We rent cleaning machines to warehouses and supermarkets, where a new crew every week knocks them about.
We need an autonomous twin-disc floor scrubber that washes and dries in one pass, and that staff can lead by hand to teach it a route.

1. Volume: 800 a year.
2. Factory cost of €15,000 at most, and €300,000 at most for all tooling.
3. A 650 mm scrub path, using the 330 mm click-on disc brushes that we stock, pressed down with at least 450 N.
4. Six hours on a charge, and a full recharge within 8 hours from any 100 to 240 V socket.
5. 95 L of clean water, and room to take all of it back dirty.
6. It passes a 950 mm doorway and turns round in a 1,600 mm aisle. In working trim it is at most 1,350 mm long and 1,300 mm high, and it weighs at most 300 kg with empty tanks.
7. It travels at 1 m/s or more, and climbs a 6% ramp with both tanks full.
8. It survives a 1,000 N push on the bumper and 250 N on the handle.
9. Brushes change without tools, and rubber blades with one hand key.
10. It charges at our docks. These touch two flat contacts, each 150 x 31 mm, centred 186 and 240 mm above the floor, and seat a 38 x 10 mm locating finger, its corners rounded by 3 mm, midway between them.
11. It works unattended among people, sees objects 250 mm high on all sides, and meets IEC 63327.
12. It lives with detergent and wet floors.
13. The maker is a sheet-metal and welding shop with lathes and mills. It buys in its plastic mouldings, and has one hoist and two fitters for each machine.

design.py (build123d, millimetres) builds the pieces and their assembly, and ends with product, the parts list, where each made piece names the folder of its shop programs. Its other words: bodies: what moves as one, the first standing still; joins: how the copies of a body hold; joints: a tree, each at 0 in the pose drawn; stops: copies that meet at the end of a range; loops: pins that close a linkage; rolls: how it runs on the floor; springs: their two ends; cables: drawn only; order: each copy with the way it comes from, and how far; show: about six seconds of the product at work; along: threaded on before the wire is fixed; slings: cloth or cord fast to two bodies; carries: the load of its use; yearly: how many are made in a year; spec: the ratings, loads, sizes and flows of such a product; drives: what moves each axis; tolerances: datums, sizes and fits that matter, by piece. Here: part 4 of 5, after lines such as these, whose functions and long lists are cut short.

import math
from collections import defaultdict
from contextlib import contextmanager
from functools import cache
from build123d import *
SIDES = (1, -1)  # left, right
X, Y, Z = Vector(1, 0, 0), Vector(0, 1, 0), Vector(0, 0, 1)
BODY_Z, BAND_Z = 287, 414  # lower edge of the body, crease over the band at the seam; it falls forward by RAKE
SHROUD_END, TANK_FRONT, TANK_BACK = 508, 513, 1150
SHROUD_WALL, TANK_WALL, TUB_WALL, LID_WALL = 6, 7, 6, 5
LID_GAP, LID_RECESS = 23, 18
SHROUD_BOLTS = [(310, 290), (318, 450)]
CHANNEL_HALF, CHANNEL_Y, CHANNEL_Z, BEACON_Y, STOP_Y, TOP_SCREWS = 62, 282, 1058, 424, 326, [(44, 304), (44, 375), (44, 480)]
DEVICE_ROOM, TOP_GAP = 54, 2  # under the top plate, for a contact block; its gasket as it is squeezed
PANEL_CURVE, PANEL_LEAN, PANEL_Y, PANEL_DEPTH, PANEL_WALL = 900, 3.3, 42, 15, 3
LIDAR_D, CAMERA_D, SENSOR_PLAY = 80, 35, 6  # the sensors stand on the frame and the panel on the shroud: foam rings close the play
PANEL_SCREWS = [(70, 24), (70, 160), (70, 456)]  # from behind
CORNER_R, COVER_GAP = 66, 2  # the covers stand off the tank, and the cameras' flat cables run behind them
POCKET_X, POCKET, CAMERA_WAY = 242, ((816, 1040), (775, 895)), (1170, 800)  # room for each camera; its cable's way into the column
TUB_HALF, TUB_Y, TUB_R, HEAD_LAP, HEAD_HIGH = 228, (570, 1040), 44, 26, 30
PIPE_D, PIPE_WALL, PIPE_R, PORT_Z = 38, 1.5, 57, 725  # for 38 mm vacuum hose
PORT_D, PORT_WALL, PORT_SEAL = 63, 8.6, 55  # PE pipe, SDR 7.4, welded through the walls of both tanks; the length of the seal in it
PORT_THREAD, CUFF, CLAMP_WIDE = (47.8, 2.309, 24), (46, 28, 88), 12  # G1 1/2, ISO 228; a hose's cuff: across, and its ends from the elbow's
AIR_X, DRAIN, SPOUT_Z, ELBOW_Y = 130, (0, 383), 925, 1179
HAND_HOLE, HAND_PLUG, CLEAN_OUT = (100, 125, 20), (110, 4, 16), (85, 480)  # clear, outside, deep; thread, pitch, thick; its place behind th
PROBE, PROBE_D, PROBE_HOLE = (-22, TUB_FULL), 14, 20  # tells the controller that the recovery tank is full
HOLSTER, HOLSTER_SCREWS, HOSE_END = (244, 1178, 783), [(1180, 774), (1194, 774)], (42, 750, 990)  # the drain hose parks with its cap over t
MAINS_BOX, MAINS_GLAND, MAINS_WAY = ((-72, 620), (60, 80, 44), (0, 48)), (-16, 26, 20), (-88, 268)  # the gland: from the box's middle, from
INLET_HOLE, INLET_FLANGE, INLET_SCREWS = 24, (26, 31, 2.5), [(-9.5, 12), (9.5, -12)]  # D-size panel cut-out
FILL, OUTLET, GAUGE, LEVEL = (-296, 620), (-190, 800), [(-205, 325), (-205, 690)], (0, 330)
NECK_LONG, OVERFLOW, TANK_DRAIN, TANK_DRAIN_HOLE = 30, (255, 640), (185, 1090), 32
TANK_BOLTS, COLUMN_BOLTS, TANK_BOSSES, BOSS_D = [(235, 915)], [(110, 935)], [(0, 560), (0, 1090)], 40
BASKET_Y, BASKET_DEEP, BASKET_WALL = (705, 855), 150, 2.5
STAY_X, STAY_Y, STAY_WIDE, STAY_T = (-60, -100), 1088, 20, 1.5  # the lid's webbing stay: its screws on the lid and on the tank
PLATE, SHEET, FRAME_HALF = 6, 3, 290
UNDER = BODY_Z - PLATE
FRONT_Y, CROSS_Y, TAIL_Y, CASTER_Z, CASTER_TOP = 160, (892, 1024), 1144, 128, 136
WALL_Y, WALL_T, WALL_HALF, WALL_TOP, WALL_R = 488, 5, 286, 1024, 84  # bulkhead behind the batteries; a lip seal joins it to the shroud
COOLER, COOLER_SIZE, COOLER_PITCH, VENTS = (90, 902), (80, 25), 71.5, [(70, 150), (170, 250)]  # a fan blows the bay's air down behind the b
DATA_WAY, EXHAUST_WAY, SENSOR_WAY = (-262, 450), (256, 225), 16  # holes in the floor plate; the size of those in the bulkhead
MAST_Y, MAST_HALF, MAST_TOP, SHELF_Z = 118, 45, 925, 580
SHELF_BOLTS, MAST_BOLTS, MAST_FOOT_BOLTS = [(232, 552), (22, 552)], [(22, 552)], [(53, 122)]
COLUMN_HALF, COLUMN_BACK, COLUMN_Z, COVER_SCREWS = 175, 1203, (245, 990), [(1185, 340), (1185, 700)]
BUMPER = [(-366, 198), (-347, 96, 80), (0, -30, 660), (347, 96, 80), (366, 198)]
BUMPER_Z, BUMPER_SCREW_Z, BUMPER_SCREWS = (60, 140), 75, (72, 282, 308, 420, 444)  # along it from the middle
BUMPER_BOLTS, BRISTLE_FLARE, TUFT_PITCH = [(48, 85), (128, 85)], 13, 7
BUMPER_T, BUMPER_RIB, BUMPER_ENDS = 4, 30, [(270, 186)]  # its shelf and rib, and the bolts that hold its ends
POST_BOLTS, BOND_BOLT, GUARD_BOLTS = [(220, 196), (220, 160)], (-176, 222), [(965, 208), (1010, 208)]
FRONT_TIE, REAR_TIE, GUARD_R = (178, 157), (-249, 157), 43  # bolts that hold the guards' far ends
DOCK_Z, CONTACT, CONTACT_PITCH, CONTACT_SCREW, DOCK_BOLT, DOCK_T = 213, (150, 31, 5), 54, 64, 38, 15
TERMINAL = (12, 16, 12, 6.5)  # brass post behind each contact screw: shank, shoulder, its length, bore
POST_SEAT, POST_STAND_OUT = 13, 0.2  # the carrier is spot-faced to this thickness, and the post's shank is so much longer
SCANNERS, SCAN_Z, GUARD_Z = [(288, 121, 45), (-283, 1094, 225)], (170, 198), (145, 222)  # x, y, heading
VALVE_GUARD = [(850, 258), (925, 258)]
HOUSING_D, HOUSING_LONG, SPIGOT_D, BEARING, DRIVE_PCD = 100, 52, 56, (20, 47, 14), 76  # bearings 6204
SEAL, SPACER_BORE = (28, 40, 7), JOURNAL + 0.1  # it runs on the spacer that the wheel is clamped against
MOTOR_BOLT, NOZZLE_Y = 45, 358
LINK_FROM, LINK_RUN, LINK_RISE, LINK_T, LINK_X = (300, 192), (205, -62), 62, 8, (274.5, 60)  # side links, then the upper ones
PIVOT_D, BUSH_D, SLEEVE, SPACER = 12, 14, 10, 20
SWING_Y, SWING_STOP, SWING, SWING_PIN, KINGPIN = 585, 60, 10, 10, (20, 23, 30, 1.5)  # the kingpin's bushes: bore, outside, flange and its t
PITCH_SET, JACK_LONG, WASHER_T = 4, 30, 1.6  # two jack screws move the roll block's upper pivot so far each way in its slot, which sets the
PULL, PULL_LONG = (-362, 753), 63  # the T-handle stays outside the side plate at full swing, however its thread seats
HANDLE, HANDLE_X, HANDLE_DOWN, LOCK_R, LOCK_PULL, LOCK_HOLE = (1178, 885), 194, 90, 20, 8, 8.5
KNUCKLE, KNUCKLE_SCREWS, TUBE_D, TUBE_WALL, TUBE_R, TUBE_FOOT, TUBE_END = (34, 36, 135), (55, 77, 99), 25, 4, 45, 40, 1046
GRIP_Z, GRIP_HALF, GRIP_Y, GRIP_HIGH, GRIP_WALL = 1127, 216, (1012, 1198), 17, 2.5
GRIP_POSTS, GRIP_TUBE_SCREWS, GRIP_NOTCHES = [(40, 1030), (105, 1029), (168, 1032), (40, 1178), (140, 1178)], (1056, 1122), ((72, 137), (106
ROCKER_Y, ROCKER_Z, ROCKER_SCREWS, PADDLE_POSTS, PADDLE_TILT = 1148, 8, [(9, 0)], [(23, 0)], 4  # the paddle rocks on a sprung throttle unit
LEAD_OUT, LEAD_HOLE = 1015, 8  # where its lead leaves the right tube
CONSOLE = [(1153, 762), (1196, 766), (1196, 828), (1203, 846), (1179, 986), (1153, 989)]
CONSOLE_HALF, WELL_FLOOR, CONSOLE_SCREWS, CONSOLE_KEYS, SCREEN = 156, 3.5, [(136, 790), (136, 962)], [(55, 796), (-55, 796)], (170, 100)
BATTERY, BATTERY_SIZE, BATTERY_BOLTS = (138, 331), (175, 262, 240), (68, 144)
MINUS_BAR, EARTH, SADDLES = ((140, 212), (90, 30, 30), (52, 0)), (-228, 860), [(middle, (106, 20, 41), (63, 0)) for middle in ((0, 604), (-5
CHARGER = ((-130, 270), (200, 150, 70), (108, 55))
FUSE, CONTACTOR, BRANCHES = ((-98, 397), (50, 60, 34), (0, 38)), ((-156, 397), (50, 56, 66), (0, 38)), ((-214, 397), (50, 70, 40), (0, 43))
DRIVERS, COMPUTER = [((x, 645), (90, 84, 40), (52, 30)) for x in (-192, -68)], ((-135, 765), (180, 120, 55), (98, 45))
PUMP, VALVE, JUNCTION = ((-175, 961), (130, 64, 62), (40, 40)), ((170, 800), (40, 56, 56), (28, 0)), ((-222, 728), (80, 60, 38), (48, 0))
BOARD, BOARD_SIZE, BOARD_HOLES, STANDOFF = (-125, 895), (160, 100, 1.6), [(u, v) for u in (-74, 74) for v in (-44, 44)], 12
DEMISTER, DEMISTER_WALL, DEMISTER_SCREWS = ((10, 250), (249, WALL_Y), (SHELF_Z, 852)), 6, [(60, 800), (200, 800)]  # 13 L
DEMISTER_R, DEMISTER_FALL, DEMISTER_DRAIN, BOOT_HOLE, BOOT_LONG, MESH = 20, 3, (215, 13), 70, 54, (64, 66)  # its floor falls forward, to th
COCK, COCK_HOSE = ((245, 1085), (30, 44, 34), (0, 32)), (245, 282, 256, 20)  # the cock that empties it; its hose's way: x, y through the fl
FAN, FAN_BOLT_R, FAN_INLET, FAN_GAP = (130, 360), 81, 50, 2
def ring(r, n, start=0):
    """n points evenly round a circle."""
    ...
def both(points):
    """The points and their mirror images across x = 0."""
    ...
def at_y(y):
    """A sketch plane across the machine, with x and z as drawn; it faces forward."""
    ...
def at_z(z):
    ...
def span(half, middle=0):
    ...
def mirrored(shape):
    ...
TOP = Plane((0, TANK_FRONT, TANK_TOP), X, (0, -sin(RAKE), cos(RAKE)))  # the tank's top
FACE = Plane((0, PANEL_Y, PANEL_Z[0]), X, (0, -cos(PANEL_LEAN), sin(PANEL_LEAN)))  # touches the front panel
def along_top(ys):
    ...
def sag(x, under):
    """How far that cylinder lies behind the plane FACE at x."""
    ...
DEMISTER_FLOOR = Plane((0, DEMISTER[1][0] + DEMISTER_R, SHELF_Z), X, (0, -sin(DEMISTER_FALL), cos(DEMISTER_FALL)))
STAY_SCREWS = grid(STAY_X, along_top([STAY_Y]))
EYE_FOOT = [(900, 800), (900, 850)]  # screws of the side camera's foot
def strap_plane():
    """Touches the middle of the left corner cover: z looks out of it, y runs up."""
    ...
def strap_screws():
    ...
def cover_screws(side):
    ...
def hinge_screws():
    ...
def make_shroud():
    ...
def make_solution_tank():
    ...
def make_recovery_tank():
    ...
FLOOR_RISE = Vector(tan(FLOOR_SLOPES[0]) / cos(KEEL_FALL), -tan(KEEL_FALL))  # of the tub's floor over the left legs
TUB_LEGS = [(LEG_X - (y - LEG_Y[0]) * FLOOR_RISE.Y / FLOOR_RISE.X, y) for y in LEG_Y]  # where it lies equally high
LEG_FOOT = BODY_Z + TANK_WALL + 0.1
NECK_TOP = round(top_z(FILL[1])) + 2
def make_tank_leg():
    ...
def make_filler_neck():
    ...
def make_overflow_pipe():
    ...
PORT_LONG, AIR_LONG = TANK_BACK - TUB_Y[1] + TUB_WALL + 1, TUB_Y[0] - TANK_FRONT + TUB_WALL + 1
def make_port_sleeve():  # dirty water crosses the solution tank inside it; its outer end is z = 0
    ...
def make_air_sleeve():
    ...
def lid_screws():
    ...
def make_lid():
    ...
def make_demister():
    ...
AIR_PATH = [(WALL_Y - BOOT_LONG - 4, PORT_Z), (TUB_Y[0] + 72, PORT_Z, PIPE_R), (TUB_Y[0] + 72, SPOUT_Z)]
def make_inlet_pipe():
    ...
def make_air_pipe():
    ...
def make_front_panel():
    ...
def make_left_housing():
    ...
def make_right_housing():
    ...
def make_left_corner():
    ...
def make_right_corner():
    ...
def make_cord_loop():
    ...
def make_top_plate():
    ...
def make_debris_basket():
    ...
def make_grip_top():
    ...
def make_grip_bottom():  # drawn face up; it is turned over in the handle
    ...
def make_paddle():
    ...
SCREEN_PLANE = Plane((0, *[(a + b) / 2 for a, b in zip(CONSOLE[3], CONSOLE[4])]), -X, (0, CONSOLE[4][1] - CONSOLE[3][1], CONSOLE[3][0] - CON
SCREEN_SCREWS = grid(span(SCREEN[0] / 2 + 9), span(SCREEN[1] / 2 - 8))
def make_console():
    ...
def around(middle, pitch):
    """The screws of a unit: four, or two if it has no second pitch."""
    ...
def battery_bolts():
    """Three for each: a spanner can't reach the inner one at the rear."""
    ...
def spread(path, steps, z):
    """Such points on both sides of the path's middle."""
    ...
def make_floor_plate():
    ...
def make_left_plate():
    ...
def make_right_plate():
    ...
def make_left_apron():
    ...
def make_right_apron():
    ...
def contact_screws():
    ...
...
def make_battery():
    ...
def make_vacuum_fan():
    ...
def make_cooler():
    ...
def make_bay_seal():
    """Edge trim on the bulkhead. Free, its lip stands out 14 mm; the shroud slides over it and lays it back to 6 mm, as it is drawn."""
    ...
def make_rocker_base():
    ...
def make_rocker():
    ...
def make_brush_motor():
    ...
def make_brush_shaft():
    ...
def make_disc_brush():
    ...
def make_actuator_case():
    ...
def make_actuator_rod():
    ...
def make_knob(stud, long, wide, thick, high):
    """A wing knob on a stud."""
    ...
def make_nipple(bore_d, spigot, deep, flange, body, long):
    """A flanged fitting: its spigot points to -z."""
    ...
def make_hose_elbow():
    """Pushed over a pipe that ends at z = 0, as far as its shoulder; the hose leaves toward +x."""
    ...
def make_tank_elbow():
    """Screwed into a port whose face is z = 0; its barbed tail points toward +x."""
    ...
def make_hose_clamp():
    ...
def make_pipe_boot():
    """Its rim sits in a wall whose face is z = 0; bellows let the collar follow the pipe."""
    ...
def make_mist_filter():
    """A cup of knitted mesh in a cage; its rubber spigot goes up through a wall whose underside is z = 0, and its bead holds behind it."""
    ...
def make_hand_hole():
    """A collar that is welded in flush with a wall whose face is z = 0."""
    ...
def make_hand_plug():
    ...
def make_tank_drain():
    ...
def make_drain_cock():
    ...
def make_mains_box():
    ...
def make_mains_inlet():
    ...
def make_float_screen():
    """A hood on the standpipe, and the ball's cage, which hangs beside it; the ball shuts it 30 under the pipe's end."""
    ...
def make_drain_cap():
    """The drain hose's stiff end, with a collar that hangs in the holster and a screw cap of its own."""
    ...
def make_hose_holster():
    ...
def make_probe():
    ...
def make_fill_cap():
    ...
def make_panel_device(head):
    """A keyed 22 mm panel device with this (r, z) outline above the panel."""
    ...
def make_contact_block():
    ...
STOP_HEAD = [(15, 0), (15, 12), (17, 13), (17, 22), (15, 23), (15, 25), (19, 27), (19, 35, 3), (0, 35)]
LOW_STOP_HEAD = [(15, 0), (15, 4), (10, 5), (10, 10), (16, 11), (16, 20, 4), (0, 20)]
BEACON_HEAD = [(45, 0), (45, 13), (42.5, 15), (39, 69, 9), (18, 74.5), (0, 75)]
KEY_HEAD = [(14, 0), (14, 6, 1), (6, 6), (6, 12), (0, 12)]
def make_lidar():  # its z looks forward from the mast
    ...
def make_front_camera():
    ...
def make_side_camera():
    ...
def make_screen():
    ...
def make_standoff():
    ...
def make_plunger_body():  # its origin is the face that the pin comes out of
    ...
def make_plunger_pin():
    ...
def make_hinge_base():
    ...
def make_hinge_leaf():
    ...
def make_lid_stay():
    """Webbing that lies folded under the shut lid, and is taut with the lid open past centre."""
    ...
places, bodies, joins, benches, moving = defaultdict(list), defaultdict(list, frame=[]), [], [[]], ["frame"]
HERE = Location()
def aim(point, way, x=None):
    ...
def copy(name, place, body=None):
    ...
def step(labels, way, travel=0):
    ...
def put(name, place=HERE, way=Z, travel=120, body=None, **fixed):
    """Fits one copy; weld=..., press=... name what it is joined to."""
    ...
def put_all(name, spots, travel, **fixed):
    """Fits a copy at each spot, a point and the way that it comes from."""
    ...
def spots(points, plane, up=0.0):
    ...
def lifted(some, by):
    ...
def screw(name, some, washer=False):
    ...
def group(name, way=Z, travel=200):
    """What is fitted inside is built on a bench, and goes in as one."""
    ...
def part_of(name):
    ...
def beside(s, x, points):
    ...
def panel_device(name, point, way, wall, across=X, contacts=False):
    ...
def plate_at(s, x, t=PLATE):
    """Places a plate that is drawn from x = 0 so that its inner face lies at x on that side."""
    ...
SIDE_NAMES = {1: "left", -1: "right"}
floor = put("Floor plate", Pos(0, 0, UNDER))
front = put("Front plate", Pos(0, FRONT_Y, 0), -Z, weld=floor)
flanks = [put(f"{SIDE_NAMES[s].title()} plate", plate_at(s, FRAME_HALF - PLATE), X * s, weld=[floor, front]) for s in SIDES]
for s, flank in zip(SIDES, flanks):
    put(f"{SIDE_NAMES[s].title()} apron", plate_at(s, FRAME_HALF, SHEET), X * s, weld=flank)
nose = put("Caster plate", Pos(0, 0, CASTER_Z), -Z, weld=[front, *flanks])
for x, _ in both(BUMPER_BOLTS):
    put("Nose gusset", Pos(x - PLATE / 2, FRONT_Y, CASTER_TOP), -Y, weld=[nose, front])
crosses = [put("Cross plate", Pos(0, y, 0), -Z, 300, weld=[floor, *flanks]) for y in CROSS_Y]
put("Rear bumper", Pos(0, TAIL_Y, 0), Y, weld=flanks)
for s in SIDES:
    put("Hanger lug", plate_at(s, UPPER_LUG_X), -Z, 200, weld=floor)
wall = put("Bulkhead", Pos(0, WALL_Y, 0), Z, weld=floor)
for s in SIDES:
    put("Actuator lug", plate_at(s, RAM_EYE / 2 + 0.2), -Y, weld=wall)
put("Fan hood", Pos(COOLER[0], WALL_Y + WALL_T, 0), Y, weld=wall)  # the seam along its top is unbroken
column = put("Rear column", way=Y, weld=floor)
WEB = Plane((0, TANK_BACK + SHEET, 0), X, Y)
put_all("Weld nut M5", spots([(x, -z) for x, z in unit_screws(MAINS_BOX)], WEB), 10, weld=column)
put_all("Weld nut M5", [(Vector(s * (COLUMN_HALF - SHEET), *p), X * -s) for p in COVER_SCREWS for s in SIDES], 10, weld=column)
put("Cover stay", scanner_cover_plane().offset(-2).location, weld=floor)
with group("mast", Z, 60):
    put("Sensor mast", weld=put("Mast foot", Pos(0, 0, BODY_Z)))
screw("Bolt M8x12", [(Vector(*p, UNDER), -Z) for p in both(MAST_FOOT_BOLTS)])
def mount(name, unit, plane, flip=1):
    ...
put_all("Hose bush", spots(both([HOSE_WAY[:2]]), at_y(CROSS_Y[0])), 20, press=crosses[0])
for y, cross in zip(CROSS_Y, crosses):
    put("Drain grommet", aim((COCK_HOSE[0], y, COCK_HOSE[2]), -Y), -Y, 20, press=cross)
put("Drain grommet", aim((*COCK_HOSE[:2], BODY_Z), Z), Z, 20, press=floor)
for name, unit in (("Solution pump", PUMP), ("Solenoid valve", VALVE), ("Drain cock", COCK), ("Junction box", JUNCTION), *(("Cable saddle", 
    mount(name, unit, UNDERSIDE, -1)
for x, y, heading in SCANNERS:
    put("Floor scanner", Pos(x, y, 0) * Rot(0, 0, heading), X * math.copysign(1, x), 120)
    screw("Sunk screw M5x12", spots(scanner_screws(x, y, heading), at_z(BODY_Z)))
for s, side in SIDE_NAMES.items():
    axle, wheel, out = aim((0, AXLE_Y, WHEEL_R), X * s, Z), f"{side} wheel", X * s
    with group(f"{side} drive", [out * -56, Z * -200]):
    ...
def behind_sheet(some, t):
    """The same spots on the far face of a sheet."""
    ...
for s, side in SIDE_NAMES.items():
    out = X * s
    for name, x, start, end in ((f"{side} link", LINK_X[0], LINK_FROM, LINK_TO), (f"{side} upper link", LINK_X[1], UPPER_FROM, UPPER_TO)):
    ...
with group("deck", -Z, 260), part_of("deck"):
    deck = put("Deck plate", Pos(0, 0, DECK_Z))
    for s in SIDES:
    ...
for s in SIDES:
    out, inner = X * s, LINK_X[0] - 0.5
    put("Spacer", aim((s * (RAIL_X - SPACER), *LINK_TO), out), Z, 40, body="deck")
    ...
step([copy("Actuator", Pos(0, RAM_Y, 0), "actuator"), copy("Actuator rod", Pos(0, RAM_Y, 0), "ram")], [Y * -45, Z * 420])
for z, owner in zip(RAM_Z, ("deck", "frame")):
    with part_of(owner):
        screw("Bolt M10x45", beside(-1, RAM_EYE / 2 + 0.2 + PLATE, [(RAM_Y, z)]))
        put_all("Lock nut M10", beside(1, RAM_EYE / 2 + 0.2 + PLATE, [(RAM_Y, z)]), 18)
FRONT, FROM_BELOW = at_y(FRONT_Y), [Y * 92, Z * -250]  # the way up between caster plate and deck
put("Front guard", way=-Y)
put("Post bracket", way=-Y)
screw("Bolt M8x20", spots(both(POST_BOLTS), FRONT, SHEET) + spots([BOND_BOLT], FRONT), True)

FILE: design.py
for point, way in behind_sheet(spots([*both(POST_BOLTS), BOND_BOLT], FRONT), PLATE):
    put("Lock nut M8", aim(point, way), FROM_BELOW)
put("Guard spacer", aim((FRAME_HALF, *FRONT_TIE), X), [Z * 85, X * 90])
screw("Bolt M8x60", beside(1, SCANNERS[0][0] + GUARD_R, [FRONT_TIE]))
put("Lock nut M8", aim((FRAME_HALF - PLATE, *FRONT_TIE), -X), [X * -20, Y * 80, Z * -250])
put("Rear guard", way=-X)
screw("Bolt M6x10", beside(-1, FRAME_HALF + SHEET, GUARD_BOLTS))
rear_tie = [(Vector(REAR_TIE[0], TAIL_Y + PLATE, REAR_TIE[1]), Y)]
screw("Bolt M6x16", rear_tie)
put_all("Lock nut M6", behind_sheet(rear_tie, PLATE + SHEET), 12)
put("Valve guard", plate_at(-1, FRAME_HALF, SHEET), -X)
screw("Button screw M5x8", beside(-1, FRAME_HALF + SHEET, VALVE_GUARD))
with group("dock contacts", -Y, 60):
    put("Contact carrier", Pos(0, FRONT_Y, 0))
    posts = behind_sheet(spots(contact_screws(), FRONT, DOCK_T), POST_SEAT + POST_STAND_OUT)
    put_all("Terminal post", posts, 25)
    for z in span(CONTACT_PITCH / 2, DOCK_Z):
        put("Dock contact", FRONT.location * Pos(0, z, DOCK_T), -Y)
    put_all("Contact screw", spots(contact_screws(), FRONT, DOCK_T + CONTACT[2]), 45)
    for point, way in lifted(posts, TERMINAL[2]):  # one post of each contact takes its lead
        under, thick = ("Charge lug", 3) if point.X * (point.Z - DOCK_Z) > 0 else ("Washer M5", 1)
        put(under, aim(point, way), way, 15)
        put("Terminal nut", aim(point + way * thick, way), way, 15)
guide_bar = put("Guide bar", FRONT.location * Pos(0, DOCK_Z, DOCK_T), -Y)
sunk = spots(both([(DOCK_BOLT, DOCK_Z)]), FRONT, DOCK_T + GUIDE_BAR[2] - GUIDE_SINK)
put_all("Washer M6", sunk, 15)
screw("Cap screw M6x30", lifted(sunk, 1.6))
put_all("Hole plug", lifted(sunk, GUIDE_SINK), 10, press=guide_bar)
with group("bumper", -Y, 220):
    bumper = put("Bumper")
    put("Bumper shelf", Pos(0, 0, CASTER_TOP), Y, weld=bumper)
    put("Bumper rib", Pos(0, 0, CASTER_Z - SPACER - BUMPER_T), Y, 250, weld=bumper)
    put("Bristle skirt", way=-Z, travel=40)
    screw("Button screw M5x10", spread(BUMPER, BUMPER_SCREWS, BUMPER_SCREW_Z))
screw("Bolt M8x16", spots(both(BUMPER_BOLTS), at_z(CASTER_TOP + BUMPER_T)), True)
for p in both(BUMPER_ENDS):
    put("Spacer", Pos(*p, CASTER_Z - SPACER), [Y * 62, Z * -140])
screw("Bolt M8x35", [(Vector(*p, CASTER_Z - SPACER - BUMPER_T), -Z) for p in both(BUMPER_ENDS)], True)

# Batteries and electrics
WALL = at_y(WALL_Y)
for s in SIDES:
    put("Battery", Pos(s * BATTERY[0], BATTERY[1], BODY_Z), X * s, 300)
screw("Bolt M6x12", spots(battery_bolts(), at_z(BODY_Z + PLATE)))
put("Shelf", way=Z, travel=480)
screw("Button screw M5x10", spots(both(SHELF_BOLTS), WALL, WALL_T))
screw("Button screw M5x8", spots(both(MAST_BOLTS), at_y(MAST_Y)))
put_all("Earth lug", spots([EARTH], WALL), 10)  # on bare metal
put_all("Earth screw", spots([EARTH], WALL, 2), 11)
for name, unit in (("Traction driver", DRIVERS[0]), ("Brush driver", DRIVERS[1]), ("Navigation computer", COMPUTER)):
    mount(name, unit, WALL)
put_all("Wall grommet", behind_sheet(spots([LEVEL, PROBE], WALL), WALL_T), 12, press=wall)
put_all("Standoff", spots(board_screws(), WALL), 10)
put("Controller board", WALL.location * Pos(*BOARD, STANDOFF), -Y, 40)
screw("Cap screw M3x6", spots(board_screws(), WALL, STANDOFF + BOARD_SIZE[2]))
put("Cooling fan", WALL.location * Pos(*COOLER, 0), -Y, 40)
screw("Button screw M4x30", spots(cooler_screws(COOLER), WALL, COOLER_SIZE[1]))
for name, unit in (("Charger", CHARGER), ("Main fuse", FUSE), ("Contactor", CONTACTOR), ("Branch fuses", BRANCHES)):
    mount(name, unit, at_z(SHELF_Z))
for name, seal, at in (("Lidar", "Lidar ring", LIDAR_AT), ("Front camera", "Camera ring", CAMERA_AT)):
    sensor = put(name, at_y(MAST_Y).location * Pos(0, at.Z, 0), -Y)
    put(seal, aim(at, -Y), -Y, 50, press=sensor)
screw("Button screw M4x10", [(Vector(x, MAST_Y + SHEET, z), Y) for x, z in sensor_screws()])
with group("vacuum", [Y * -30, Z * 450]):
    demister = put("Demister")
    fan_seat = Plane((*FAN, DEMISTER[2][1]))
    put_all("Short insert", spots(ring(FAN_BOLT_R, 3, 90), fan_seat) + [(Vector(x, WALL_Y, z), Y) for x, z in DEMISTER_SCREWS], 12, press=demister)
    put("Drain valve", aim(DEMISTER_FLOOR.from_local_coords(DEMISTER_DRAIN), -DEMISTER_FLOOR.z_dir), -DEMISTER_FLOOR.z_dir, 20, weld=demister)  # spin welded
    DEMISTER_HOLE = aim((DEMISTER[0][1], FAN[1], PORT_Z), X)
    put("Hand hole", DEMISTER_HOLE, X, 30, weld=demister)
    put("Fan gasket", fan_seat.location)
    put_all("Fan washer", spots(ring(FAN_BOLT_R, 3, 90), fan_seat), 10)
    put("Vacuum fan", fan_seat.offset(FAN_GAP).location)
    screw("Button screw M6x12", spots(ring(FAN_BOLT_R, 3, 90), fan_seat, FAN_GAP + SHEET))
screw("Button screw M6x12", [(Vector(x, WALL_Y + WALL_T, z), Y) for x, z in DEMISTER_SCREWS])
mount("Minus bar", MINUS_BAR, at_z(SHELF_Z))
boot = put("Pipe boot", aim((AIR_X, WALL_Y, PORT_Z), Y), Y, 70, press=demister)

with group("tanks", Z, 760):
    tank = put("Solution tank")
    put_all("Long insert", spots(both(TANK_BOLTS), at_y(TANK_FRONT)) + [(Vector(x, TANK_BACK, z), Y) for x, z in both(COLUMN_BOLTS)], 12, press=tank)
    put_all("Insert M5", spots([*hinge_screws(), STAY_SCREWS[1]], TOP) + [(Vector(x, TANK_BACK, z), Y) for x, z in both(CONSOLE_SCREWS)], 12, press=tank)
    seats = lifted(cover_screws(1) + cover_screws(-1) + strap_screws(), -PANEL_WALL - COVER_GAP)
    put_all("Insert M4", seats + [spot for s in SIDES for spot in beside(s, POCKET_X, EYE_FOOT)], 12, press=tank)
    put_all("Tank boss", [(Vector(*p, BODY_Z), -Z) for p in TANK_BOSSES], 10, weld=tank)  # they keep the tank from sliding on the floor plate
    put("Outlet strainer", aim((*OUTLET, BODY_Z), -Z), -Z, 20, weld=tank)  # spin welded
    put("Level sensor", aim((LEVEL[0], TANK_FRONT, LEVEL[1]), -Y), -Y, 50, weld=tank)
    put_all("Gauge nipple", [(Vector(x, TANK_BACK, z), Y) for x, z in GAUGE], 15, weld=tank)
    put("Tank drain", aim((*TANK_DRAIN, BODY_Z), -Z, X), -Z, 20, weld=tank)
    put("Overflow pipe", Pos(*OVERFLOW, 0), -Z, 400, weld=tank)
    clean_out = aim((CLEAN_OUT[0], TANK_BACK, CLEAN_OUT[1]), Y)
    put("Hand hole", clean_out, Y, 30, weld=tank)
    put("Hand hole plug", clean_out, Y, 30)
    with group("recovery tank", Z, 720):
        tub = put("Recovery tank", weld=tank)  # hot-air welded round its head
        for x, y in both(TUB_LEGS):
            put("Tank leg", aim((x, y, LEG_FOOT), Z, (math.copysign(FLOOR_RISE.X, x), FLOOR_RISE.Y, 0)), -Z, 20, weld=tub)
    sleeves = [put(name, aim((x, y, z), way), way, 130, weld=[tank, tub])  # welded all round in both walls, and dressed flush outside
               for name, (x, z), y, way in (("Air sleeve", (AIR_X, PORT_Z), TANK_FRONT, -Y), ("Port sleeve", (0, PORT_Z), TANK_BACK, Y), ("Port sleeve", DRAIN, TANK_BACK, Y))]
    neck = put("Filler neck", Pos(*FILL, 0), Z, 40, weld=tank)
    put("Full probe", aim((PROBE[0], TANK_FRONT - 3, PROBE[1]), -Y), -Y, 100,
        press=[put("Probe grommet", aim((PROBE[0], y, PROBE[1]), way), path, 20, press=owner) for y, way, path, owner in ((TANK_FRONT, -Y, -Y, tank), (TUB_Y[0] + TUB_WALL, Y, [Y * 45, Z * 200], tub))])
for x, z in both(TANK_BOLTS):
    put("Spacer", aim((x, TANK_FRONT, z), -Y), X * math.copysign(1, x), 120)
screw("Bolt M6x35", spots(both(TANK_BOLTS), WALL))
put("Bay seal", way=Z, travel=760, clamp=wall)
screw("Button screw M6x10", [(Vector(x, TANK_BACK + SHEET, z), Y) for x, z in both(COLUMN_BOLTS)])
seal = put("Grommet", aim((AIR_X, TANK_FRONT + AIR_LONG, PORT_Z), Y), [Y * 120, Z * 350], press=sleeves[0])
air = put("Air pipe", Pos(AIR_X, 0, 0), [Y * 170, Z * 350], press=[seal, boot])
put("Float screen", Pos(AIR_X, *AIR_PATH[-1]), Z, 200, clamp=air)
collar_y = WALL_Y - BOOT_LONG + 3  # the boot's clamp and the filter go in through the demister's hand hole
put("Hose clamp", aim((AIR_X, collar_y, PORT_Z), Y, Z), [Y * (FAN[1] - collar_y), X * 200], clamp=boot)
filter_z = DEMISTER[2][1] - DEMISTER_WALL
put("Mist filter", Pos(*FAN, filter_z), [Z * (PORT_Z - filter_z + (MESH[1] - DEMISTER_WALL) / 2), X * 200], press=demister)
put("Hand hole plug", DEMISTER_HOLE, X, 30)
seal = put("Grommet", aim((0, TANK_BACK - PORT_LONG, PORT_Z), -Y), [Y * -120, Z * 350], press=sleeves[1])
put("Inlet pipe", HERE, [Y * -165, Z * 350], press=seal)
for name, (x, z), way in (("suction", (0, PORT_Z), -Z), ("drain", DRAIN, X)):
    elbow, tail = put("Tank elbow", aim((x, TANK_BACK, z), Y, way), Y, 60), aim((x, ELBOW_Y, z), way, way.cross(Y))  # on thread sealant
    with group(f"{name} cuff", way, 45):
        cuff = put("Hose cuff", tail, press=elbow)
        put("Hose clamp", tail * Pos(0, 0, CUFF[1] + 3), -way, 20, clamp=cuff)
put("Debris basket", TOP.location * Pos(0, sum(along_top(BASKET_Y)) / 2, HEAD_HIGH), TOP.z_dir, 180, rests=tub)
put("Fill cap", Pos(*FILL, NECK_TOP), Z, 40, press=neck)

# Side housings and rear covers
for s, side in SIDE_NAMES.items():
    put(f"{side.title()} camera", way=X * s)
    screw("Button screw M4x8", beside(s, POCKET_X + SHEET, EYE_FOOT))
    put_all("Cover washer", lifted(cover_screws(s) + strap_screws() * (s > 0), -PANEL_WALL - COVER_GAP), 10)
    put(f"{side.title()} housing", way=X * s)
    put(f"{side.title()} corner", way=(X * s + Y).normalized(), travel=20)
    screw("Button screw M4x10", cover_screws(s))
put("Cord loop", strap_plane().location, strap_plane().z_dir, 40)
screw("Button screw M4x12", lifted(strap_screws(), 1.5))
holster = put("Hose holster", way=X)
screw("Button screw M5x10", behind_sheet(beside(1, COLUMN_HALF, HOLSTER_SCREWS), SHEET))
put("Scanner cover", way=(Y - X).normalized())
screw("Button screw M5x8", spots(scanner_cover_screws(), scanner_cover_plane()))
put("Mains grommet", aim((MAINS_WAY[0], TANK_BACK + SHEET, MAINS_WAY[1]), Y), Y, 20, press=column)
mount("Mains box", MAINS_BOX, WEB.offset(4), -1)
inlet_seat = Plane(WEB.from_local_coords((MAINS_BOX[0][0], -MAINS_BOX[0][1], 4 + MAINS_BOX[1][2])), X, Y)
put("Mains inlet", inlet_seat.location, Y, 40)
screw("Sunk screw M3x10", spots(INLET_SCREWS, inlet_seat, INLET_FLANGE[2]))
put("Rear cover", way=Y)
screw("Button screw M5x10", [spot for s in SIDES for spot in beside(s, COLUMN_HALF + 1.5, COVER_SCREWS)])

# Lid
step([copy("Hinge base", TOP.location), copy("Hinge leaf", TOP.location, "lid")], TOP.z_dir, 60)
screw("Button screw M5x10", spots(hinge_screws(), TOP, SHEET))

with part_of("lid"):
    with group("lid", TOP.z_dir, 160):
        lid, stay_seat = put("Lid"), [(TOP.from_local_coords((*STAY_SCREWS[0], LID_GAP)), -TOP.z_dir)]
        put_all("Lid insert", lid_screws() + stay_seat, 12, press=lid)
        put("Lid gasket", TOP.offset(LID_GAP + LID_RECESS).location, -TOP.z_dir, 40, press=lid)  # pushed into its recess, where a self-adhesive back holds it
        put("Lid stay", TOP.location, -TOP.z_dir, 60)
        screw("Button screw M5x8", lifted(stay_seat, STAY_T))
    screw("Button screw M5x8", lifted(lid_screws(), SHEET))
put("Button screw M5x8", TOP.location * Pos(*STAY_SCREWS[1], STAY_T), [TOP.z_dir * 12, TOP.y_dir * 30, X * -105, TOP.y_dir * 200])

# Handle
KNUCKLE_X = span(KNUCKLE[0] / 2, HANDLE_X)
with group("handle", Y, 250), part_of("handle"):
    upper, lower = Pos(0, 0, GRIP_Z), Pos(0, 0, GRIP_Z) * Rot(0, 180, 0)
    put("Grip bottom", lower)
    knuckles = {}
    for s, side in SIDE_NAMES.items():
        tube = put("Handle tube", Pos(s * HANDLE_X, 0, 0), Z, 260)
        put("Tube grommet", aim((s * HANDLE_X, HANDLE[0] - TUBE_D / 2, LEAD_OUT), -Y), -Y, 12, press=tube)
        screw("Button screw M5x10", [(Vector(s * HANDLE_X, y, GRIP_Z - GRIP_HIGH), -Z) for y in GRIP_TUBE_SCREWS])
        knuckles[s] = put(f"{side.title()} knuckle", Pos(s * HANDLE_X, *HANDLE), -Z, 100)
        screw("Button screw M5x10", [(Vector(s * HANDLE_X, HANDLE[0] + KNUCKLE[1] / 2, HANDLE[1] + z), Y) for z in KNUCKLE_SCREWS])
    with group("grip top", Z, 40):
        rocker_seat = Plane((0, ROCKER_Y, GRIP_Z + GRIP_HIGH))
        put("Paddle", upper * Pos(0, 0, GRIP_HIGH), body="paddle")
        step([copy("Throttle", rocker_seat.location), copy("Throttle rocker", rocker_seat.location, "paddle")], -Z, 30)
        with part_of("paddle"):
            screw("Tapping screw 3.5x13", behind_sheet(spots(both(PADDLE_POSTS), rocker_seat, ROCKER_Z + 2), 3))
        put("Grip top", upper, -Z, 30)
        screw("Button screw M4x6", behind_sheet(spots(both(ROCKER_SCREWS), rocker_seat), GRIP_WALL))
    screw("Tapping screw 3.5x13", [(Vector(*p, GRIP_Z - GRIP_WALL), -Z) for p in both(GRIP_POSTS)])
for s in SIDES:
    put("Thrust washer", aim((s * COLUMN_HALF, *HANDLE), X * s), Y, 50)
    put_all("Handle sleeve", beside(s, COLUMN_HALF, [HANDLE]), 50)
    screw("Bolt M8x55", beside(s, KNUCKLE_X[1] + 0.6, [HANDLE]), True)
    put("Lock nut M8", aim((s * (COLUMN_HALF - SHEET), *HANDLE), X * -s), X * -s, 16)
LOCK_AT = (HANDLE[0], HANDLE[1] + LOCK_R)
with part_of("handle"):
    put("Stop pin", aim((KNUCKLE_X[1], *LOCK_AT), -X), X, 45, press=knuckles[1])
    step([copy("Plunger", aim((-KNUCKLE_X[0], *LOCK_AT), -X)), copy("Plunger pin", aim((-KNUCKLE_X[0], *LOCK_AT), -X), "lock")], -X, 50)
put("Drain cap", Pos(*HOLSTER[:2], 0), [Z * 45, Y * 80], clamp=holster)
with group("console", Y, 80):
    put("Console")
    put("Touchscreen", SCREEN_PLANE.location, -Y, 60)
    screw("Button screw M4x10", spots(SCREEN_SCREWS, SCREEN_PLANE))
    for name, (x, z) in zip(("Rear stop button", "Key switch"), CONSOLE_KEYS):
        panel_device(name, (x, CONSOLE[1][0], z), Y, PANEL_WALL, -X, True)
screw("Button screw M5x12", [(Vector(x, CONSOLE[0][0] + WELL_FLOOR, z), Y) for x, z in both(CONSOLE_SCREWS)])

# The shroud goes on last, from the front
with group("shroud", -Y, 520):
    shroud = put("Shroud")
    put_all("Short insert", [(Vector(*p, BODY_Z), -Z) for p in both(SHROUD_BOLTS)], 12, press=shroud)
    put_all("Insert M4", spots(both(TOP_SCREWS), at_z(CHANNEL_Z)), 12, press=shroud)
    put("Front panel", FACE.location, FACE.z_dir, 60)
    screw("Tapping screw 4.2x16", [(FACE.from_local_coords((x, v, -sag(abs(x) + 4, PANEL_DEPTH + SHROUD_WALL))), -FACE.z_dir) for x, v in both(PANEL_SCREWS)])
    put("Top gasket", Pos(0, 0, CHANNEL_Z), Z, 60)
    put_all("Cover washer", spots(both(TOP_SCREWS), at_z(CHANNEL_Z)), 10)
    with group("top plate", Z, 90):
        put("Top plate", Pos(0, 0, CHANNEL_Z + TOP_GAP))
        for name, y in (("Beacon", BEACON_Y), ("Stop button", STOP_Y)):
            panel_device(name, (0, y, CHANNEL_Z + TOP_GAP + SHEET), Z, SHEET, contacts=y == STOP_Y)
    screw("Button screw M4x10", spots(both(TOP_SCREWS), at_z(CHANNEL_Z + TOP_GAP + SHEET)))
for x, y in both(SHROUD_BOLTS):
    put("Button screw M6x12", aim((x, y, UNDER), -Z), [Z * -15, X * math.copysign(100, x)])


# ---------------------------------------------------------------- Parts list
TEAL, GREY, BLACK, YELLOW, BLUE, COAT = "#0e7c8a plastic", "#85878a plastic", "#1e1f21 plastic", "#e0a526 plastic", "#1576ad rubber", "#232426 paint"
STEEL, STAINLESS, ALUMINIUM = "mild steel S235", "stainless steel 304", "aluminium 6061-T6"
MADE = [
    ("HDPE", TEAL, "Shroud, Solution tank"), ("HDPE", GREY, "Lid"), ("HDPE", "#303234 plastic", "Recovery tank, Tank leg, Filler neck, Overflow pipe, Port sleeve, Air sleeve, Demister"),
    ("PC-ABS", BLACK, "Front panel, Left housing, Right housing, Console"), ("ABS", BLACK, "Left corner, Right corner"),
    ("PC-ABS", GREY, "Grip top, Grip bottom, Paddle"), ("PP", YELLOW, "Debris basket"), ("acetal (POM)", BLACK, "Contact carrier, Guide bar"),
    (STEEL, COAT, "Floor plate, Left plate, Right plate, Left apron, Right apron, Front plate, Caster plate, Nose gusset, Cross plate, Rear bumper, Hanger lug, Actuator lug, Bulkhead, Fan hood, Sensor mast, Mast foot, Rear column, Cover stay, "
                  "Shelf, Rear cover, Bumper, Bumper shelf, Bumper rib, Post bracket, Front guard, Rear guard, Scanner cover, Valve guard, Top plate, Cord loop, Handle tube, "
                  "Deck plate, Deck rail, Deck post, Deck lug, Spring seat, Lift link, Left carrier, Right carrier, Blade gusset, Blade lug, Spring foot, Squeegee hanger, Roll lug"),
    (STAINLESS, "#3a3b3d paint", "Squeegee top, Squeegee roof, Rear rail, Front rail, Suction port, Rear band, Front band, Left band, Right band"),
    (STAINLESS, "stainless steel", "Inlet pipe, Air pipe, Blade spring"), ("stainless steel 303", "stainless steel", "Pivot sleeve, Handle sleeve, Axle, Axle spacer, Kingpin"),
    (ALUMINIUM, "aluminium", "Axle housing, Brush hub, Spacer, Guard spacer, Swing block, Roll block"), (ALUMINIUM, "#4c4e51 paint", "Wheel hub, Wheel cap"), (ALUMINIUM, COAT, "Left knuckle, Right knuckle"),
    ("rubber", "#5d5f62 rubber", "Tyre"), ("rubber", BLUE, "Side blade, Rear blade, Front blade"),  # the blades are polyurethane rubber
    ("rubber EPDM", "black rubber", "Lid gasket"), ("foam", "black foam", "Fan gasket, Top gasket"), ("copper", "copper", "Dock contact"), ("brass C360", "brass", "Terminal post"), ("FR4", "green", "Controller board")]


def buy(sold_as, shape, finish, material, grams=None, threads=None):
    return shape, {"bought": sold_as, "finish": finish, "material": material, **({"grams": grams} if grams else {}), **({"threads": threads} if threads else {})}


def standard(sold_as, shape, finish="zinc steel"):
    return shape, {"bought": sold_as, "finish": finish, **({"material": STAINLESS} if "stainless" in finish else {})}


def fastener(name):
    """Button screws are stainless, and go in with anti-seize paste where they hold a blade; the others among them are blackened."""
    kind, _, size = name.rpartition(" ")
    norm, make, finish = {"Bolt": ("ISO4017", make_bolt, "zinc steel"), "Button screw": ("ISO7380", make_button_screw, "stainless steel" if size == "M6x16" else "blackened stainless steel"),
                          "Cap screw": ("ISO4762", make_cap_screw, "zinc steel"), "Sunk screw": ("ISO10642", make_sunk_screw, "stainless steel"), "Tapping screw": ("TAPPING", make_tapping_screw, "blackened steel")}[kind]
    return standard(f"{norm} {size}", make(*map(float, size.lstrip("M").split("x"))), finish)


DRIVE = "brushless gear motor 24 V 300 W 25:1, hollow output, with encoder and spring-applied brake with hand release"
BRUSH_DRIVE = "right-angle gear motor 24 V 370 W 220 rpm, sealed"
ACTUATOR = "linear actuator 24 V 1500 N, 100 mm stroke, self-locking screw, with end switches, potentiometer and spring-cushioned rod end"
SWIVEL, HINGE, PLUNGER = "stainless swivel castor 100 mm, 200 kg, polyurethane tread, ball bearings", "offset lid hinge 200 mm", "stainless index plunger M16 x 1.5 without collar, hardened 8 mm pin, 8 mm stroke, yellow button"
GAUGE_CASTOR, THROTTLE = "stainless swivel castor 50 mm, 40 kg, with M8 x 30 stem", "sealed Hall rocker throttle 5 V 0.1 W, sprung to the middle, with a hold-to-run switch"
INSPECTION_PORT = "weld-in inspection port 100 mm, with flush screw plug and O-ring"
M22 = [thread(22, 1, (0, 0, 0), -Z, 24, True)]
BOUGHT = {
    **{name: fastener(name) for name in places if name.startswith(("Bolt", "Button screw", "Cap screw", "Sunk screw", "Tapping screw"))},
    "Washer M8": standard("ISO7089 M8", make_ring(8.4, 16, 1.6)),
    "Washer M6": standard("ISO7089 M6", make_ring(6.4, 12, 1.6)),
    "Lock nut M6": standard("ISO7040 M6", make_lock_nut(6)),
    "Lock nut M8": standard("ISO7040 M8", make_lock_nut(8)),
    "Lock nut M10": standard("ISO7040 M10", make_lock_nut(10)),
    **{f"Weld nut M{d}": buy(f"stainless weld nut DIN 929 M{d}", make_nut(d, flats, high), "stainless steel", STAINLESS, threads=[thread(d, pitch, (0, 0, 0), Z, high)])
       for d, pitch, flats, high in ((5, 0.8, 10, 4), (6, 1, 11, 5), (8, 1.25, 14, 6.5))},
    "Contact screw": standard("ISO10642 M5x40", make_sunk_screw(5, 40), "stainless steel"),
    "Earth screw": standard("ISO7380 M5x8", make_button_screw(5, 8), "stainless steel"),
    "Jack screw": standard(f"ISO4017 M6x{JACK_LONG}", make_bolt(6, JACK_LONG), "stainless steel"),
    "Jack nut": standard("ISO4032 M6", make_nut(6, FLATS[6], 5.2), "stainless steel"),
    "Washer M5": standard("ISO7089 M5", make_ring(5.3, 10, 1)),
    "Nut M8": standard("ISO4032 M8", make_nut(8, FLATS[8], 6.8)),
    "Charge lug": buy("ring lug M5 for 6 mm2, under a conical spring washer", make_ring(5.3, 11, 3), "brass", "copper"),
    "Swing pin": standard("ISO2338 10x30", make_round(SWING_PIN, 30), "stainless steel"),
    "Float pin": standard("ISO2338 8x60", make_round(8, 60), "stainless steel"),
    "Terminal nut": standard("ISO4032 M5", make_nut(5, FLATS[5], 4.7), "brass"),
    "Earth lug": buy("ring lug M5 on a toothed washer", make_ring(5.3, 10, 2), "brass", "brass C260"),
    "Stop pin": standard("ISO2338 8x40", make_round(8, 40), "steel"),
    "Drive pin": standard("ISO2338 8x24", make_round(8, 24), "stainless steel"),
    "Magnet": standard("MAGNET 20x5", make_round(*MAGNET)),
    **{name: buy(f"closed-end knurled brass heat-set insert M{d} x {deep}", make_insert(d, deep), "brass", "brass C360", threads=[thread(d, pitch, (0, 0, 0), -Z, deep)])
       for name, d, pitch, deep in (("Long insert", 6, 1, 12), ("Short insert", 6, 1, 8), ("Insert M5", 5, 0.8, 8), ("Lid insert", 5, 0.8, 7), ("Insert M4", 4, 0.7, 7))},
    "Bearing inner": standard("BEARING 6204", make_ring(BEARING[0], 28.6, BEARING[2]), "steel"),
    "Bearing outer": standard("BEARING 6204", make_ring(29.2, BEARING[1], BEARING[2]), "steel"),
    "Large washer": buy("large washer ISO 7093 for M8", make_ring(8.4, 24, 2), "stainless steel", STAINLESS),
    "Cover washer": buy("nylon spacer washer 4.3 x 7 x 2", make_ring(4.3, 7, COVER_GAP), BLACK, "PA6"),
    "Fan washer": buy("nylon spacer washer 6.4 x 12 x 2", make_ring(6.4, 12, FAN_GAP), BLACK, "PA6"),
    "Thrust washer": buy("nylon thrust washer 12 x 22 x 2", make_ring(12.1, 22, 2), BLACK, "PA6"),
    "Bush": buy("flanged polymer plain bearing 12 x 14 x 9", make_top_hat(PIVOT_D + 0.02, BUSH_D + 0.06, LINK_T, 20, 1), BLACK, "acetal (POM)"),
    "Kingpin bush": buy("flanged polymer plain bearing 20 x 23 x 16.5", make_top_hat(KINGPIN[0] + 0.02, KINGPIN[1] + 0.06, 15, *KINGPIN[2:]), BLACK, "acetal (POM)"),
    "Shaft seal": buy("radial shaft seal 28 x 40 x 7", make_ring(*SEAL), "black rubber", "rubber NBR"),
    "Probe grommet": buy("tank grommet for a 14 mm probe", make_top_hat(PROBE_D - 0.8, PROBE_HOLE + 0.8, 9, 28, 3), "black rubber", "rubber EPDM"),
    "Wall grommet": buy("split cable grommet for a 16 mm hole", make_top_hat(6, SENSOR_WAY + 0.6, WALL_T - 0.5, 22, 2), "black rubber", "rubber EPDM"),
    "Tube grommet": buy("cable grommet for an 8 mm hole", make_top_hat(4.4, LEAD_HOLE + 0.4, TUBE_WALL, 11, 1.5), "black rubber", "rubber EPDM"),
    "Lidar ring": buy("foam ring 79 x 96 x 12", make_ring(LIDAR_D - 1, 96, 12, -10), "black foam", "foam"),
    "Camera ring": buy("foam ring 34 x 50 x 8", make_ring(CAMERA_D - 1, 50, 8, -7), "black foam", "foam"),
    "Bay seal": buy("clip-on edge trim with an 18 mm sealing lip, for 5 mm sheet and gaps of 3 to 12 mm", make_bay_seal(), "black rubber", "rubber EPDM"),
    "Key": buy("parallel key DIN 6885 A 6 x 6 x 25", make_key(), "steel", "steel C45"),
    "Grommet": buy("ribbed sleeve seal 55 mm long for a 38 mm pipe in a 46 mm bore", make_top_hat(PIPE_D - 1, PORT_D - 2 * PORT_WALL + 0.8, PORT_SEAL, 56, 3), "black rubber", "rubber EPDM"),
    "Pipe boot": buy("bellows entry boot for a 38 mm pipe in a 70 mm hole, 5 mm of offset each way", make_pipe_boot(), "black rubber", "rubber EPDM"),
    "Mains grommet": buy("cable grommet for a 16 mm hole", make_top_hat(7.6, SENSOR_WAY + 0.6, SHEET + 2, 22, 2), "black rubber", "rubber EPDM"),
    "Hole plug": buy("flush push-in plug for a 13 mm hole", make_ring(0, GUIDE_BORE + 0.2, 4.5, -4.5), BLACK, "TPE"),
    "Drain grommet": buy("open grommet for a 20 mm hole", make_top_hat(13, COCK_HOSE[3] + 0.6, PLATE + 1, 26, 2), "black rubber", "rubber EPDM"),
    "Hose bush": buy("open grommet for a 36 mm hole", make_top_hat(28, HOSE_WAY[2] + 1, PLATE + 1, 44, 2), "black rubber", "rubber EPDM"),
    "Lid stay": buy("polyester webbing strap 20 mm with eyelets", make_lid_stay(), "black fabric", "fabric"),
    "Drive motor": buy(DRIVE, make_drive_motor(), COAT, "aluminium A380", 5600, [thread(8, 1.25, (*p, HOUSING_FROM), -Z, 16) for p in ring(DRIVE_PCD / 2, 4, 45)]),
    "Drive output": buy(DRIVE, make_drive_output(), "steel", "steel C45", 190),
    "Caster top": buy(SWIVEL, make_caster_plate_part(), "stainless steel", STAINLESS, 450),
    "Caster fork": buy(SWIVEL, make_caster_fork(), "stainless steel", STAINLESS, 450),
    "Caster wheel": buy(SWIVEL, make_caster_wheel(), "#5d5f62 rubber", "TPU", 450),
    "Gauge stem": buy(GAUGE_CASTOR, make_gauge_stem(), "stainless steel", STAINLESS, 60, [thread(8, 1.25, (0, 0, 83), Z, 30, True)]),
    "Gauge fork": buy(GAUGE_CASTOR, make_gauge_fork(), "stainless steel", STAINLESS, 70),
    "Gauge wheel": buy(GAUGE_CASTOR, make_gauge_wheel(), "#5d5f62 rubber", "TPU", 40),
    "Brush motor": buy(BRUSH_DRIVE, make_brush_motor(), COAT, "aluminium A380", 7200, [thread(8, 1.25, (*p, DECK_TOP), Z, 16) for p in around((0, 0), (MOTOR_BOLT, MOTOR_BOLT))]),
    "Brush shaft": buy(BRUSH_DRIVE, make_brush_shaft(), "steel", "steel C45", 350, [thread(8, 1.25, (0, 0, HUB_Z[0] + 0.5), Z, 21)]),
    "Disc brush": buy("polypropylene disc brush 330 mm with steel magnet ring", make_disc_brush(), "#4f564c plastic", "PP", 1700),
    "Actuator": buy(ACTUATOR, make_actuator_case(), COAT, "aluminium A380", 1900),
    "Actuator rod": buy(ACTUATOR, make_actuator_rod(), "stainless steel", STAINLESS, 600),
    "Bristle skirt": buy("polypropylene strip brush in a flanged channel, bent to the bumper", make_bristle_skirt(), "#2c2d2f plastic", "PP", 750,
                         [thread(5, 0.8, point - way * SHEET, -way, 7) for point, way in spread(BUMPER, BUMPER_SCREWS, BUMPER_SCREW_Z)]),
    "Blade knob": buy("wing knob with M6 x 14 stud", make_knob(6, 14, 32, 11, 16), YELLOW, "PA6", 12, [thread(6, 1, (0, 0, 0), -Z, 14, True)]),
    "Squeegee knob": buy("wing knob with M8 x 20 stud", make_knob(8, 20, 50, 14, 28), YELLOW, "PA6", 30, [thread(8, 1.25, (0, 0, 0), -Z, 20, True)]),
    "Pull handle": buy("T-handle with M8 x 10 stud", make_knob(8, 10, PULL_LONG, 26, 23), YELLOW, "PA6", 50, [thread(8, 1.25, (0, 0, 0), -Z, 10, True)]),
    "Nozzle": buy("brass hose nipple M8 for 8 mm line", make_nipple(4, 8, 10, 14, 8, 20), "brass", "brass C360", threads=[thread(8, 1.25, (0, 0, 0), -Z, 10, True)]),
    "Gauge nipple": buy("spin-weld hose nipple 14 mm", make_nipple(8, 14, 7, 26, 14, 20), BLACK, "HDPE"),
    "Drain valve": buy("spin-weld hose nipple 14 mm with a duckbill, which the vacuum shuts", make_nipple(8, 14, DEMISTER_WALL, 26, 14, 20), BLACK, "HDPE"),
    "Tank boss": buy("spin-weld blank boss 40 mm", make_round(BOSS_D, PLATE), BLACK, "HDPE"),
    "Drain cap": buy("stiff end for 38 mm drain hose, with tethered screw cap and seal", make_drain_cap(), BLACK, "PP"),
    "Hose holster": buy("holster clip for a 42 mm hose end", make_hose_holster(), BLACK, "PP", threads=[thread(5, 0.8, (COLUMN_HALF, *p), X, 12) for p in HOLSTER_SCREWS]),
    "Full probe": buy("capacitive level probe 5 V 0.1 W, 14 x 92 mm", make_probe(), BLACK, "PP", 35),
    "Cable saddle": buy("lined harness saddle clamp 100 mm", make_cable_saddle(), BLACK, "PA6"),
    "Outlet strainer": buy("spin-weld tank outlet with shut-off valve and strainer bowl", make_nipple(10, 24, 7, 50, 44, 60), BLACK, "HDPE", 110),
    "Level sensor": buy("spin-weld pressure level sensor 5 V", make_nipple(0, 14, 20, 28, 20, 14), BLACK, "HDPE", 30),
    "Hose elbow": buy("rubber elbow cuff for 38 mm vacuum hose", make_hose_elbow(), "black rubber", "rubber EPDM"),
    "Tank elbow": buy("barbed hose elbow G1 1/2 x 38 mm", make_tank_elbow(), BLACK, "PP", threads=[thread(*PORT_THREAD[:2], (0, 0, 0), -Z, PORT_THREAD[2] - 4, True)]),
    "Hose cuff": buy("rubber end cuff for 38 mm vacuum hose", make_ring(PIPE_D - 0.2, CUFF[0], CUFF[2] - CUFF[1], CUFF[1]), "black rubber", "rubber EPDM"),
    "Hose clamp": buy("stainless worm-drive hose clamp DIN 3017, 32 to 50 mm", make_hose_clamp(), "stainless steel", STAINLESS, 25),
    "Hand hole": buy(INSPECTION_PORT, make_hand_hole(), BLACK, "HDPE", threads=[thread(*HAND_PLUG[:2], (0, 0, 0), -Z, HAND_PLUG[2])]),
    "Hand hole plug": buy(INSPECTION_PORT, make_hand_plug(), BLACK, "PP", threads=[thread(*HAND_PLUG[:2], (0, 0, 0), -Z, HAND_PLUG[2], True)]),
    "Tank drain": buy("spin-weld tank drain with 25 mm ball valve", make_tank_drain(), BLACK, "HDPE", 120),
    "Drain cock": buy("ball cock for 12 mm hose, on a fixing flange", make_drain_cock(), BLACK, "PP", 45),
    "Mist filter": buy("washable knitted-mesh mist filter 64 x 66 mm with a beaded rubber push-in spigot 50 mm", make_mist_filter(), "#d8d8d0 plastic", "rubber EPDM", 45),
    "Float screen": buy("ball float shut-off with screen, return hood and clamp collar for a 38 mm standpipe", make_float_screen(), "stainless steel", "PP", 120),
    "Fill cap": buy("push-in tank cap for 50 mm pipe, vented", make_fill_cap(), BLACK, "TPE"),
    "Vacuum fan": buy("brushless two-stage vacuum motor 24 V 450 W with driver, run and speed inputs and muffler", make_vacuum_fan(), "#55585c paint", "aluminium A380", 2600),
    "Cooling fan": buy("sealed axial fan 80 x 25 mm with guard, 24 V 5 W, 110 m3/h", make_cooler(), BLACK, "PBT-GF30 V0", 110),
    "Solution pump": buy("diaphragm pump 24 V 25 W, 0.3 to 1.2 L/min", make_unit(PUMP, 20), BLACK, "PP", 900),
    "Solenoid valve": buy("solenoid water valve 24 V 8 W", make_unit(VALVE, 10), BLACK, "PA6-GF30", 220),
    "Junction box": buy("sealed harness junction with keyed sockets", make_unit(JUNCTION), BLACK, "PBT-GF30", 180),
    "Battery": buy("LiFePO4 battery pack 25.6 V 90 Ah with BMS protection, thermistor and CAN", make_battery(), "#2e3236 plastic", "ABS V0", 21000),
    "Charger": buy("sealed battery charger 100-240 V, 29 V 1000 W, with safety transformer, over-temperature trip, dock input, CAN, drive-inhibit relay and 24 V 1 A fan output", make_unit(CHARGER, 6, 17), "aluminium", "aluminium A380", 3200),
    "Contactor": buy("contactor 24 V coil, 125 A", make_unit(CONTACTOR), BLACK, "PBT-GF30 V0", 430),

    "Main fuse": buy("covered fuse holder: 125 A main, 50 A charger tap, 10 A controller tap", make_unit(FUSE), "#a02020 plastic", "PBT-GF30 V0", 140),
    "Branch fuses": buy("covered four-way fuse block: 60 A, 60 A, 30 A, 7.5 A", make_unit(BRANCHES), "#a02020 plastic", "PBT-GF30 V0", 170),
    "Minus bar": buy("negative terminal block 150 A, eight studs, with cover", make_unit(MINUS_BAR), BLACK, "PBT-GF30 V0", 160),
    "Mains inlet": buy("locking mains inlet 250 V 16 A with earth, D-size flange, gasket and cap, IP65", make_mains_inlet(), BLACK, "PA6 V0", 35),
    "Mains box": buy("sealed terminal box IP65 for a D-size inlet, with 16 A fuse and M16 cable gland", make_mains_box(), BLACK, "PC V0", 120, [thread(3, 0.5, (*p, MAINS_BOX[1][2]), -Z, 9) for p in INLET_SCREWS]),
    "Traction driver": buy("two-channel brushless motor driver 24 V 2 x 35 A with brake outputs, encoder inputs, enable input and CAN", make_unit(DRIVERS[0], 4, 7), "aluminium", "aluminium A380", 520),
    "Brush driver": buy("two-channel DC motor driver 24 V 2 x 35 A with current sensing, enable input and CAN", make_unit(DRIVERS[1], 4, 7), "aluminium", "aluminium A380", 520),
    "Navigation computer": buy("fanless navigation computer 24 V 45 W with inertial unit, modem, three USB ports and four Ethernet ports that carry power", make_unit(COMPUTER, 6, 15), "#c8641e paint", "aluminium 6063-T6", 1600),
    "Standoff": buy("hexagon standoff M3 x 12, male and female", make_standoff(), "brass", "brass C360", 2, [thread(3, 0.5, (0, 0, 0), -Z, 5, True), thread(3, 0.5, (0, 0, STANDOFF), -Z, 8)]),
    "Lidar": buy("3D dome lidar 24 V 8 W, Ethernet", make_lidar(), "#0b0d10 plastic", "PC", 520, [thread(4, 0.7, (*p, 0), Z, 10) for p in ring(28, 4, 45)]),
    "Front camera": buy("wide-angle camera 5 V 1 W, USB", make_front_camera(), "#0b0d10 plastic", "PC", 70, [thread(4, 0.7, (*p, 0), Z, 10) for p in both([(13, 0)])]),
    "Left camera": buy("depth camera 5 V 3 W, USB, on a left-hand foot", make_side_camera(), "#1d4a50 plastic", "PC", 160),
    "Right camera": buy("depth camera 5 V 3 W, USB, on a right-hand foot", mirrored(make_side_camera()), "#1d4a50 plastic", "PC", 160),
    "Floor scanner": buy("planar lidar 24 V 4 W, Ethernet", make_scanner(), "#2f3a33 plastic", "PC", 300, [thread(5, 0.8, (*p, UNDER), -Z, 10) for p in ring(18, 2)]),
    "Touchscreen": buy("7 inch touchscreen 24 V 6 W, Ethernet", make_screen(), "#15222e plastic", "PC", 420, [thread(4, 0.7, (*p, -PANEL_WALL), -Z, 6) for p in SCREEN_SCREWS]),
    "Stop button": buy("twist-release emergency stop 22 mm", make_panel_device(STOP_HEAD), "#c8102e plastic", "PA6", 25, M22),
    "Rear stop button": buy("low twist-release emergency stop 22 mm", make_panel_device(LOW_STOP_HEAD), "#c8102e plastic", "PA6", 20, M22),
    "Contact block": buy("clip-on holder with two contacts 24 V 6 A, for 22 mm devices", make_contact_block(), BLACK, "PA6 V0", 30),
    "Throttle": buy(THROTTLE, make_rocker_base(), BLACK, "PA6-GF30", 25, [thread(4, 0.7, (*p, 0), Z, 4.5) for p in both(ROCKER_SCREWS)]),
    "Throttle rocker": buy(THROTTLE, make_rocker(), "stainless steel", STAINLESS, 15),
    "Key switch": buy("key switch 22 mm, 24 V", make_panel_device(KEY_HEAD), "chrome", "zinc", 60, M22),
    "Beacon": buy("multicolour LED beacon 24 V 3 W, 22 mm stem", make_panel_device(BEACON_HEAD), "#9fe8f2 plastic", "PC", 160, M22),
    "Panel nut": buy("ring nut M22 x 1 for panel devices", make_ring(22, 30, 6), BLACK, "PA6", 3, [thread(22, 1, (0, 0, 0), Z, 6)]),
    "Hinge base": buy(HINGE, make_hinge_base(), COAT, STEEL),
    "Hinge leaf": buy(HINGE, make_hinge_leaf(), COAT, STEEL),
    "Plunger": buy(PLUNGER, make_plunger_body(), "stainless steel", STAINLESS, 45, [thread(16, 1.5, (0, 0, 0), Z, 44, True)]),
    "Plunger pin": buy(PLUNGER, make_plunger_pin(), YELLOW, "stainless steel 420", 35),
}


def copies(name, shape=None):
    shape = BOUGHT[name][0] if shape is None else shape
    return [place * shape for place in places[name]]


if __name__ == "__main__":
    assembly = Compound(children=[
        *copies("Shroud", make_shroud()),  # Shroud
        *copies("Solution tank", make_solution_tank()),  # Solution tank
        *copies("Lid", make_lid()),  # Lid
        *copies("Recovery tank", make_recovery_tank()),  # Recovery tank
        *copies("Tank leg", make_tank_leg()),  # Tank leg
        *copies("Filler neck", make_filler_neck()),  # Filler neck
        *copies("Overflow pipe", make_overflow_pipe()),  # Overflow pipe
        *copies("Port sleeve", make_port_sleeve()),  # Port sleeve
        *copies("Air sleeve", make_air_sleeve()),  # Air sleeve
        *copies("Demister", make_demister()),  # Demister
        *copies("Front panel", make_front_panel()),  # Front panel
        *copies("Left housing", make_left_housing()),  # Left housing
        *copies("Right housing", make_right_housing()),  # Right housing
        *copies("Console", make_console()),  # Console
        *copies("Left corner", make_left_corner()),  # Left corner
        *copies("Right corner", make_right_corner()),  # Right corner
        *copies("Grip top", make_grip_top()),  # Grip top
        *copies("Grip bottom", make_grip_bottom()),  # Grip bottom
        *copies("Paddle", make_paddle()),  # Paddle
        *copies("Debris basket", make_debris_basket()),  # Debris basket
        *copies("Contact carrier", make_contact_carrier()),  # Contact carrier
        *copies("Guide bar", make_guide_bar()),  # Guide bar
        *copies("Floor plate", make_floor_plate()),  # Floor plate
        *copies("Left plate", make_left_plate()),  # Left plate
        *copies("Right plate", make_right_plate()),  # Right plate
        *copies("Left apron", make_left_apron()),  # Left apron
        *copies("Right apron", make_right_apron()),  # Right apron
        *copies("Front plate", make_front_plate()),  # Front plate
        *copies("Caster plate", make_caster_plate()),  # Caster plate
        *copies("Nose gusset", make_nose_gusset()),  # Nose gusset
        *copies("Cross plate", make_cross_plate()),  # Cross plate
        *copies("Rear bumper", make_rear_bumper()),  # Rear bumper
        *copies("Hanger lug", make_hanger_lug()),  # Hanger lug
        *copies("Actuator lug", make_actuator_lug()),  # Actuator lug
        *copies("Bulkhead", make_bulkhead()),  # Bulkhead
        *copies("Fan hood", make_fan_hood()),  # Fan hood
        *copies("Sensor mast", make_sensor_mast()),  # Sensor mast
        *copies("Mast foot", make_mast_foot()),  # Mast foot
        *copies("Rear column", make_rear_column()),  # Rear column
        *copies("Cover stay", make_cover_stay()),  # Cover stay
        *copies("Shelf", make_shelf()),  # Shelf
        *copies("Rear cover", make_rear_cover()),  # Rear cover
        *copies("Bumper", make_bumper()),  # Bumper
        *copies("Bumper shelf", make_bumper_shelf()),  # Bumper shelf
        *copies("Bumper rib", make_bumper_rib()),  # Bumper rib
        *copies("Post bracket", make_post_bracket()),  # Post bracket
        *copies("Front guard", make_front_guard()),  # Front guard
        *copies("Rear guard", make_rear_guard()),  # Rear guard
        *copies("Scanner cover", make_scanner_cover()),  # Scanner cover
        *copies("Valve guard", make_valve_guard()),  # Valve guard
        *copies("Top plate", make_top_plate()),  # Top plate
        *copies("Cord loop", make_cord_loop()),  # Cord loop
        *copies("Handle tube", make_handle_tube()),  # Handle tube
        *copies("Deck plate", make_deck_plate()),  # Deck plate
        *copies("Deck rail", make_deck_rail()),  # Deck rail
        *copies("Deck post", make_deck_post()),  # Deck post
        *copies("Deck lug", make_deck_lug()),  # Deck lug
        *copies("Spring seat", make_spring_seat()),  # Spring seat
        *copies("Lift link", make_lift_link()),  # Lift link
        *copies("Left carrier", make_left_carrier()),  # Left carrier
        *copies("Right carrier", make_right_carrier()),  # Right carrier
        *copies("Blade gusset", make_blade_gusset()),  # Blade gusset
        *copies("Blade lug", make_blade_lug()),  # Blade lug
        *copies("Spring foot", make_spring_foot()),  # Spring foot
        *copies("Squeegee hanger", make_squeegee_hanger()),  # Squeegee hanger
        *copies("Roll lug", make_roll_lug()),  # Roll lug
        *copies("Roll block", make_roll_block()),  # Roll block
        *copies("Swing block", make_swing_block()),  # Swing block
        *copies("Kingpin", make_kingpin()),  # Kingpin
        *copies("Squeegee top", make_squeegee_top()),  # Squeegee top
        *copies("Squeegee roof", make_squeegee_roof()),  # Squeegee roof
        *copies("Rear rail", make_rear_rail()),  # Rear rail
        *copies("Front rail", make_front_rail()),  # Front rail
        *copies("Suction port", make_suction_port()),  # Suction port
        *copies("Rear band", make_rear_band()),  # Rear band
        *copies("Front band", make_front_band()),  # Front band
        *copies("Left band", make_left_band()),  # Left band
        *copies("Right band", make_right_band()),  # Right band
        *copies("Inlet pipe", make_inlet_pipe()),  # Inlet pipe
        *copies("Air pipe", make_air_pipe()),  # Air pipe
        *copies("Blade spring", make_blade_spring()),  # Blade spring
        *copies("Pivot sleeve", make_pivot_sleeve()),  # Pivot sleeve
        *copies("Handle sleeve", make_handle_sleeve()),  # Handle sleeve
        *copies("Axle", make_axle()),  # Axle
        *copies("Axle spacer", make_axle_spacer()),  # Axle spacer
        *copies("Axle housing", make_axle_housing()),  # Axle housing
        *copies("Brush hub", make_brush_hub()),  # Brush hub
        *copies("Spacer", make_spacer()),  # Spacer
        *copies("Guard spacer", make_guard_spacer()),  # Guard spacer
        *copies("Wheel hub", make_wheel_hub()),  # Wheel hub
        *copies("Wheel cap", make_wheel_cap()),  # Wheel cap
        *copies("Left knuckle", make_left_knuckle()),  # Left knuckle
        *copies("Right knuckle", make_right_knuckle()),  # Right knuckle
        *copies("Tyre", make_tyre()),  # Tyre
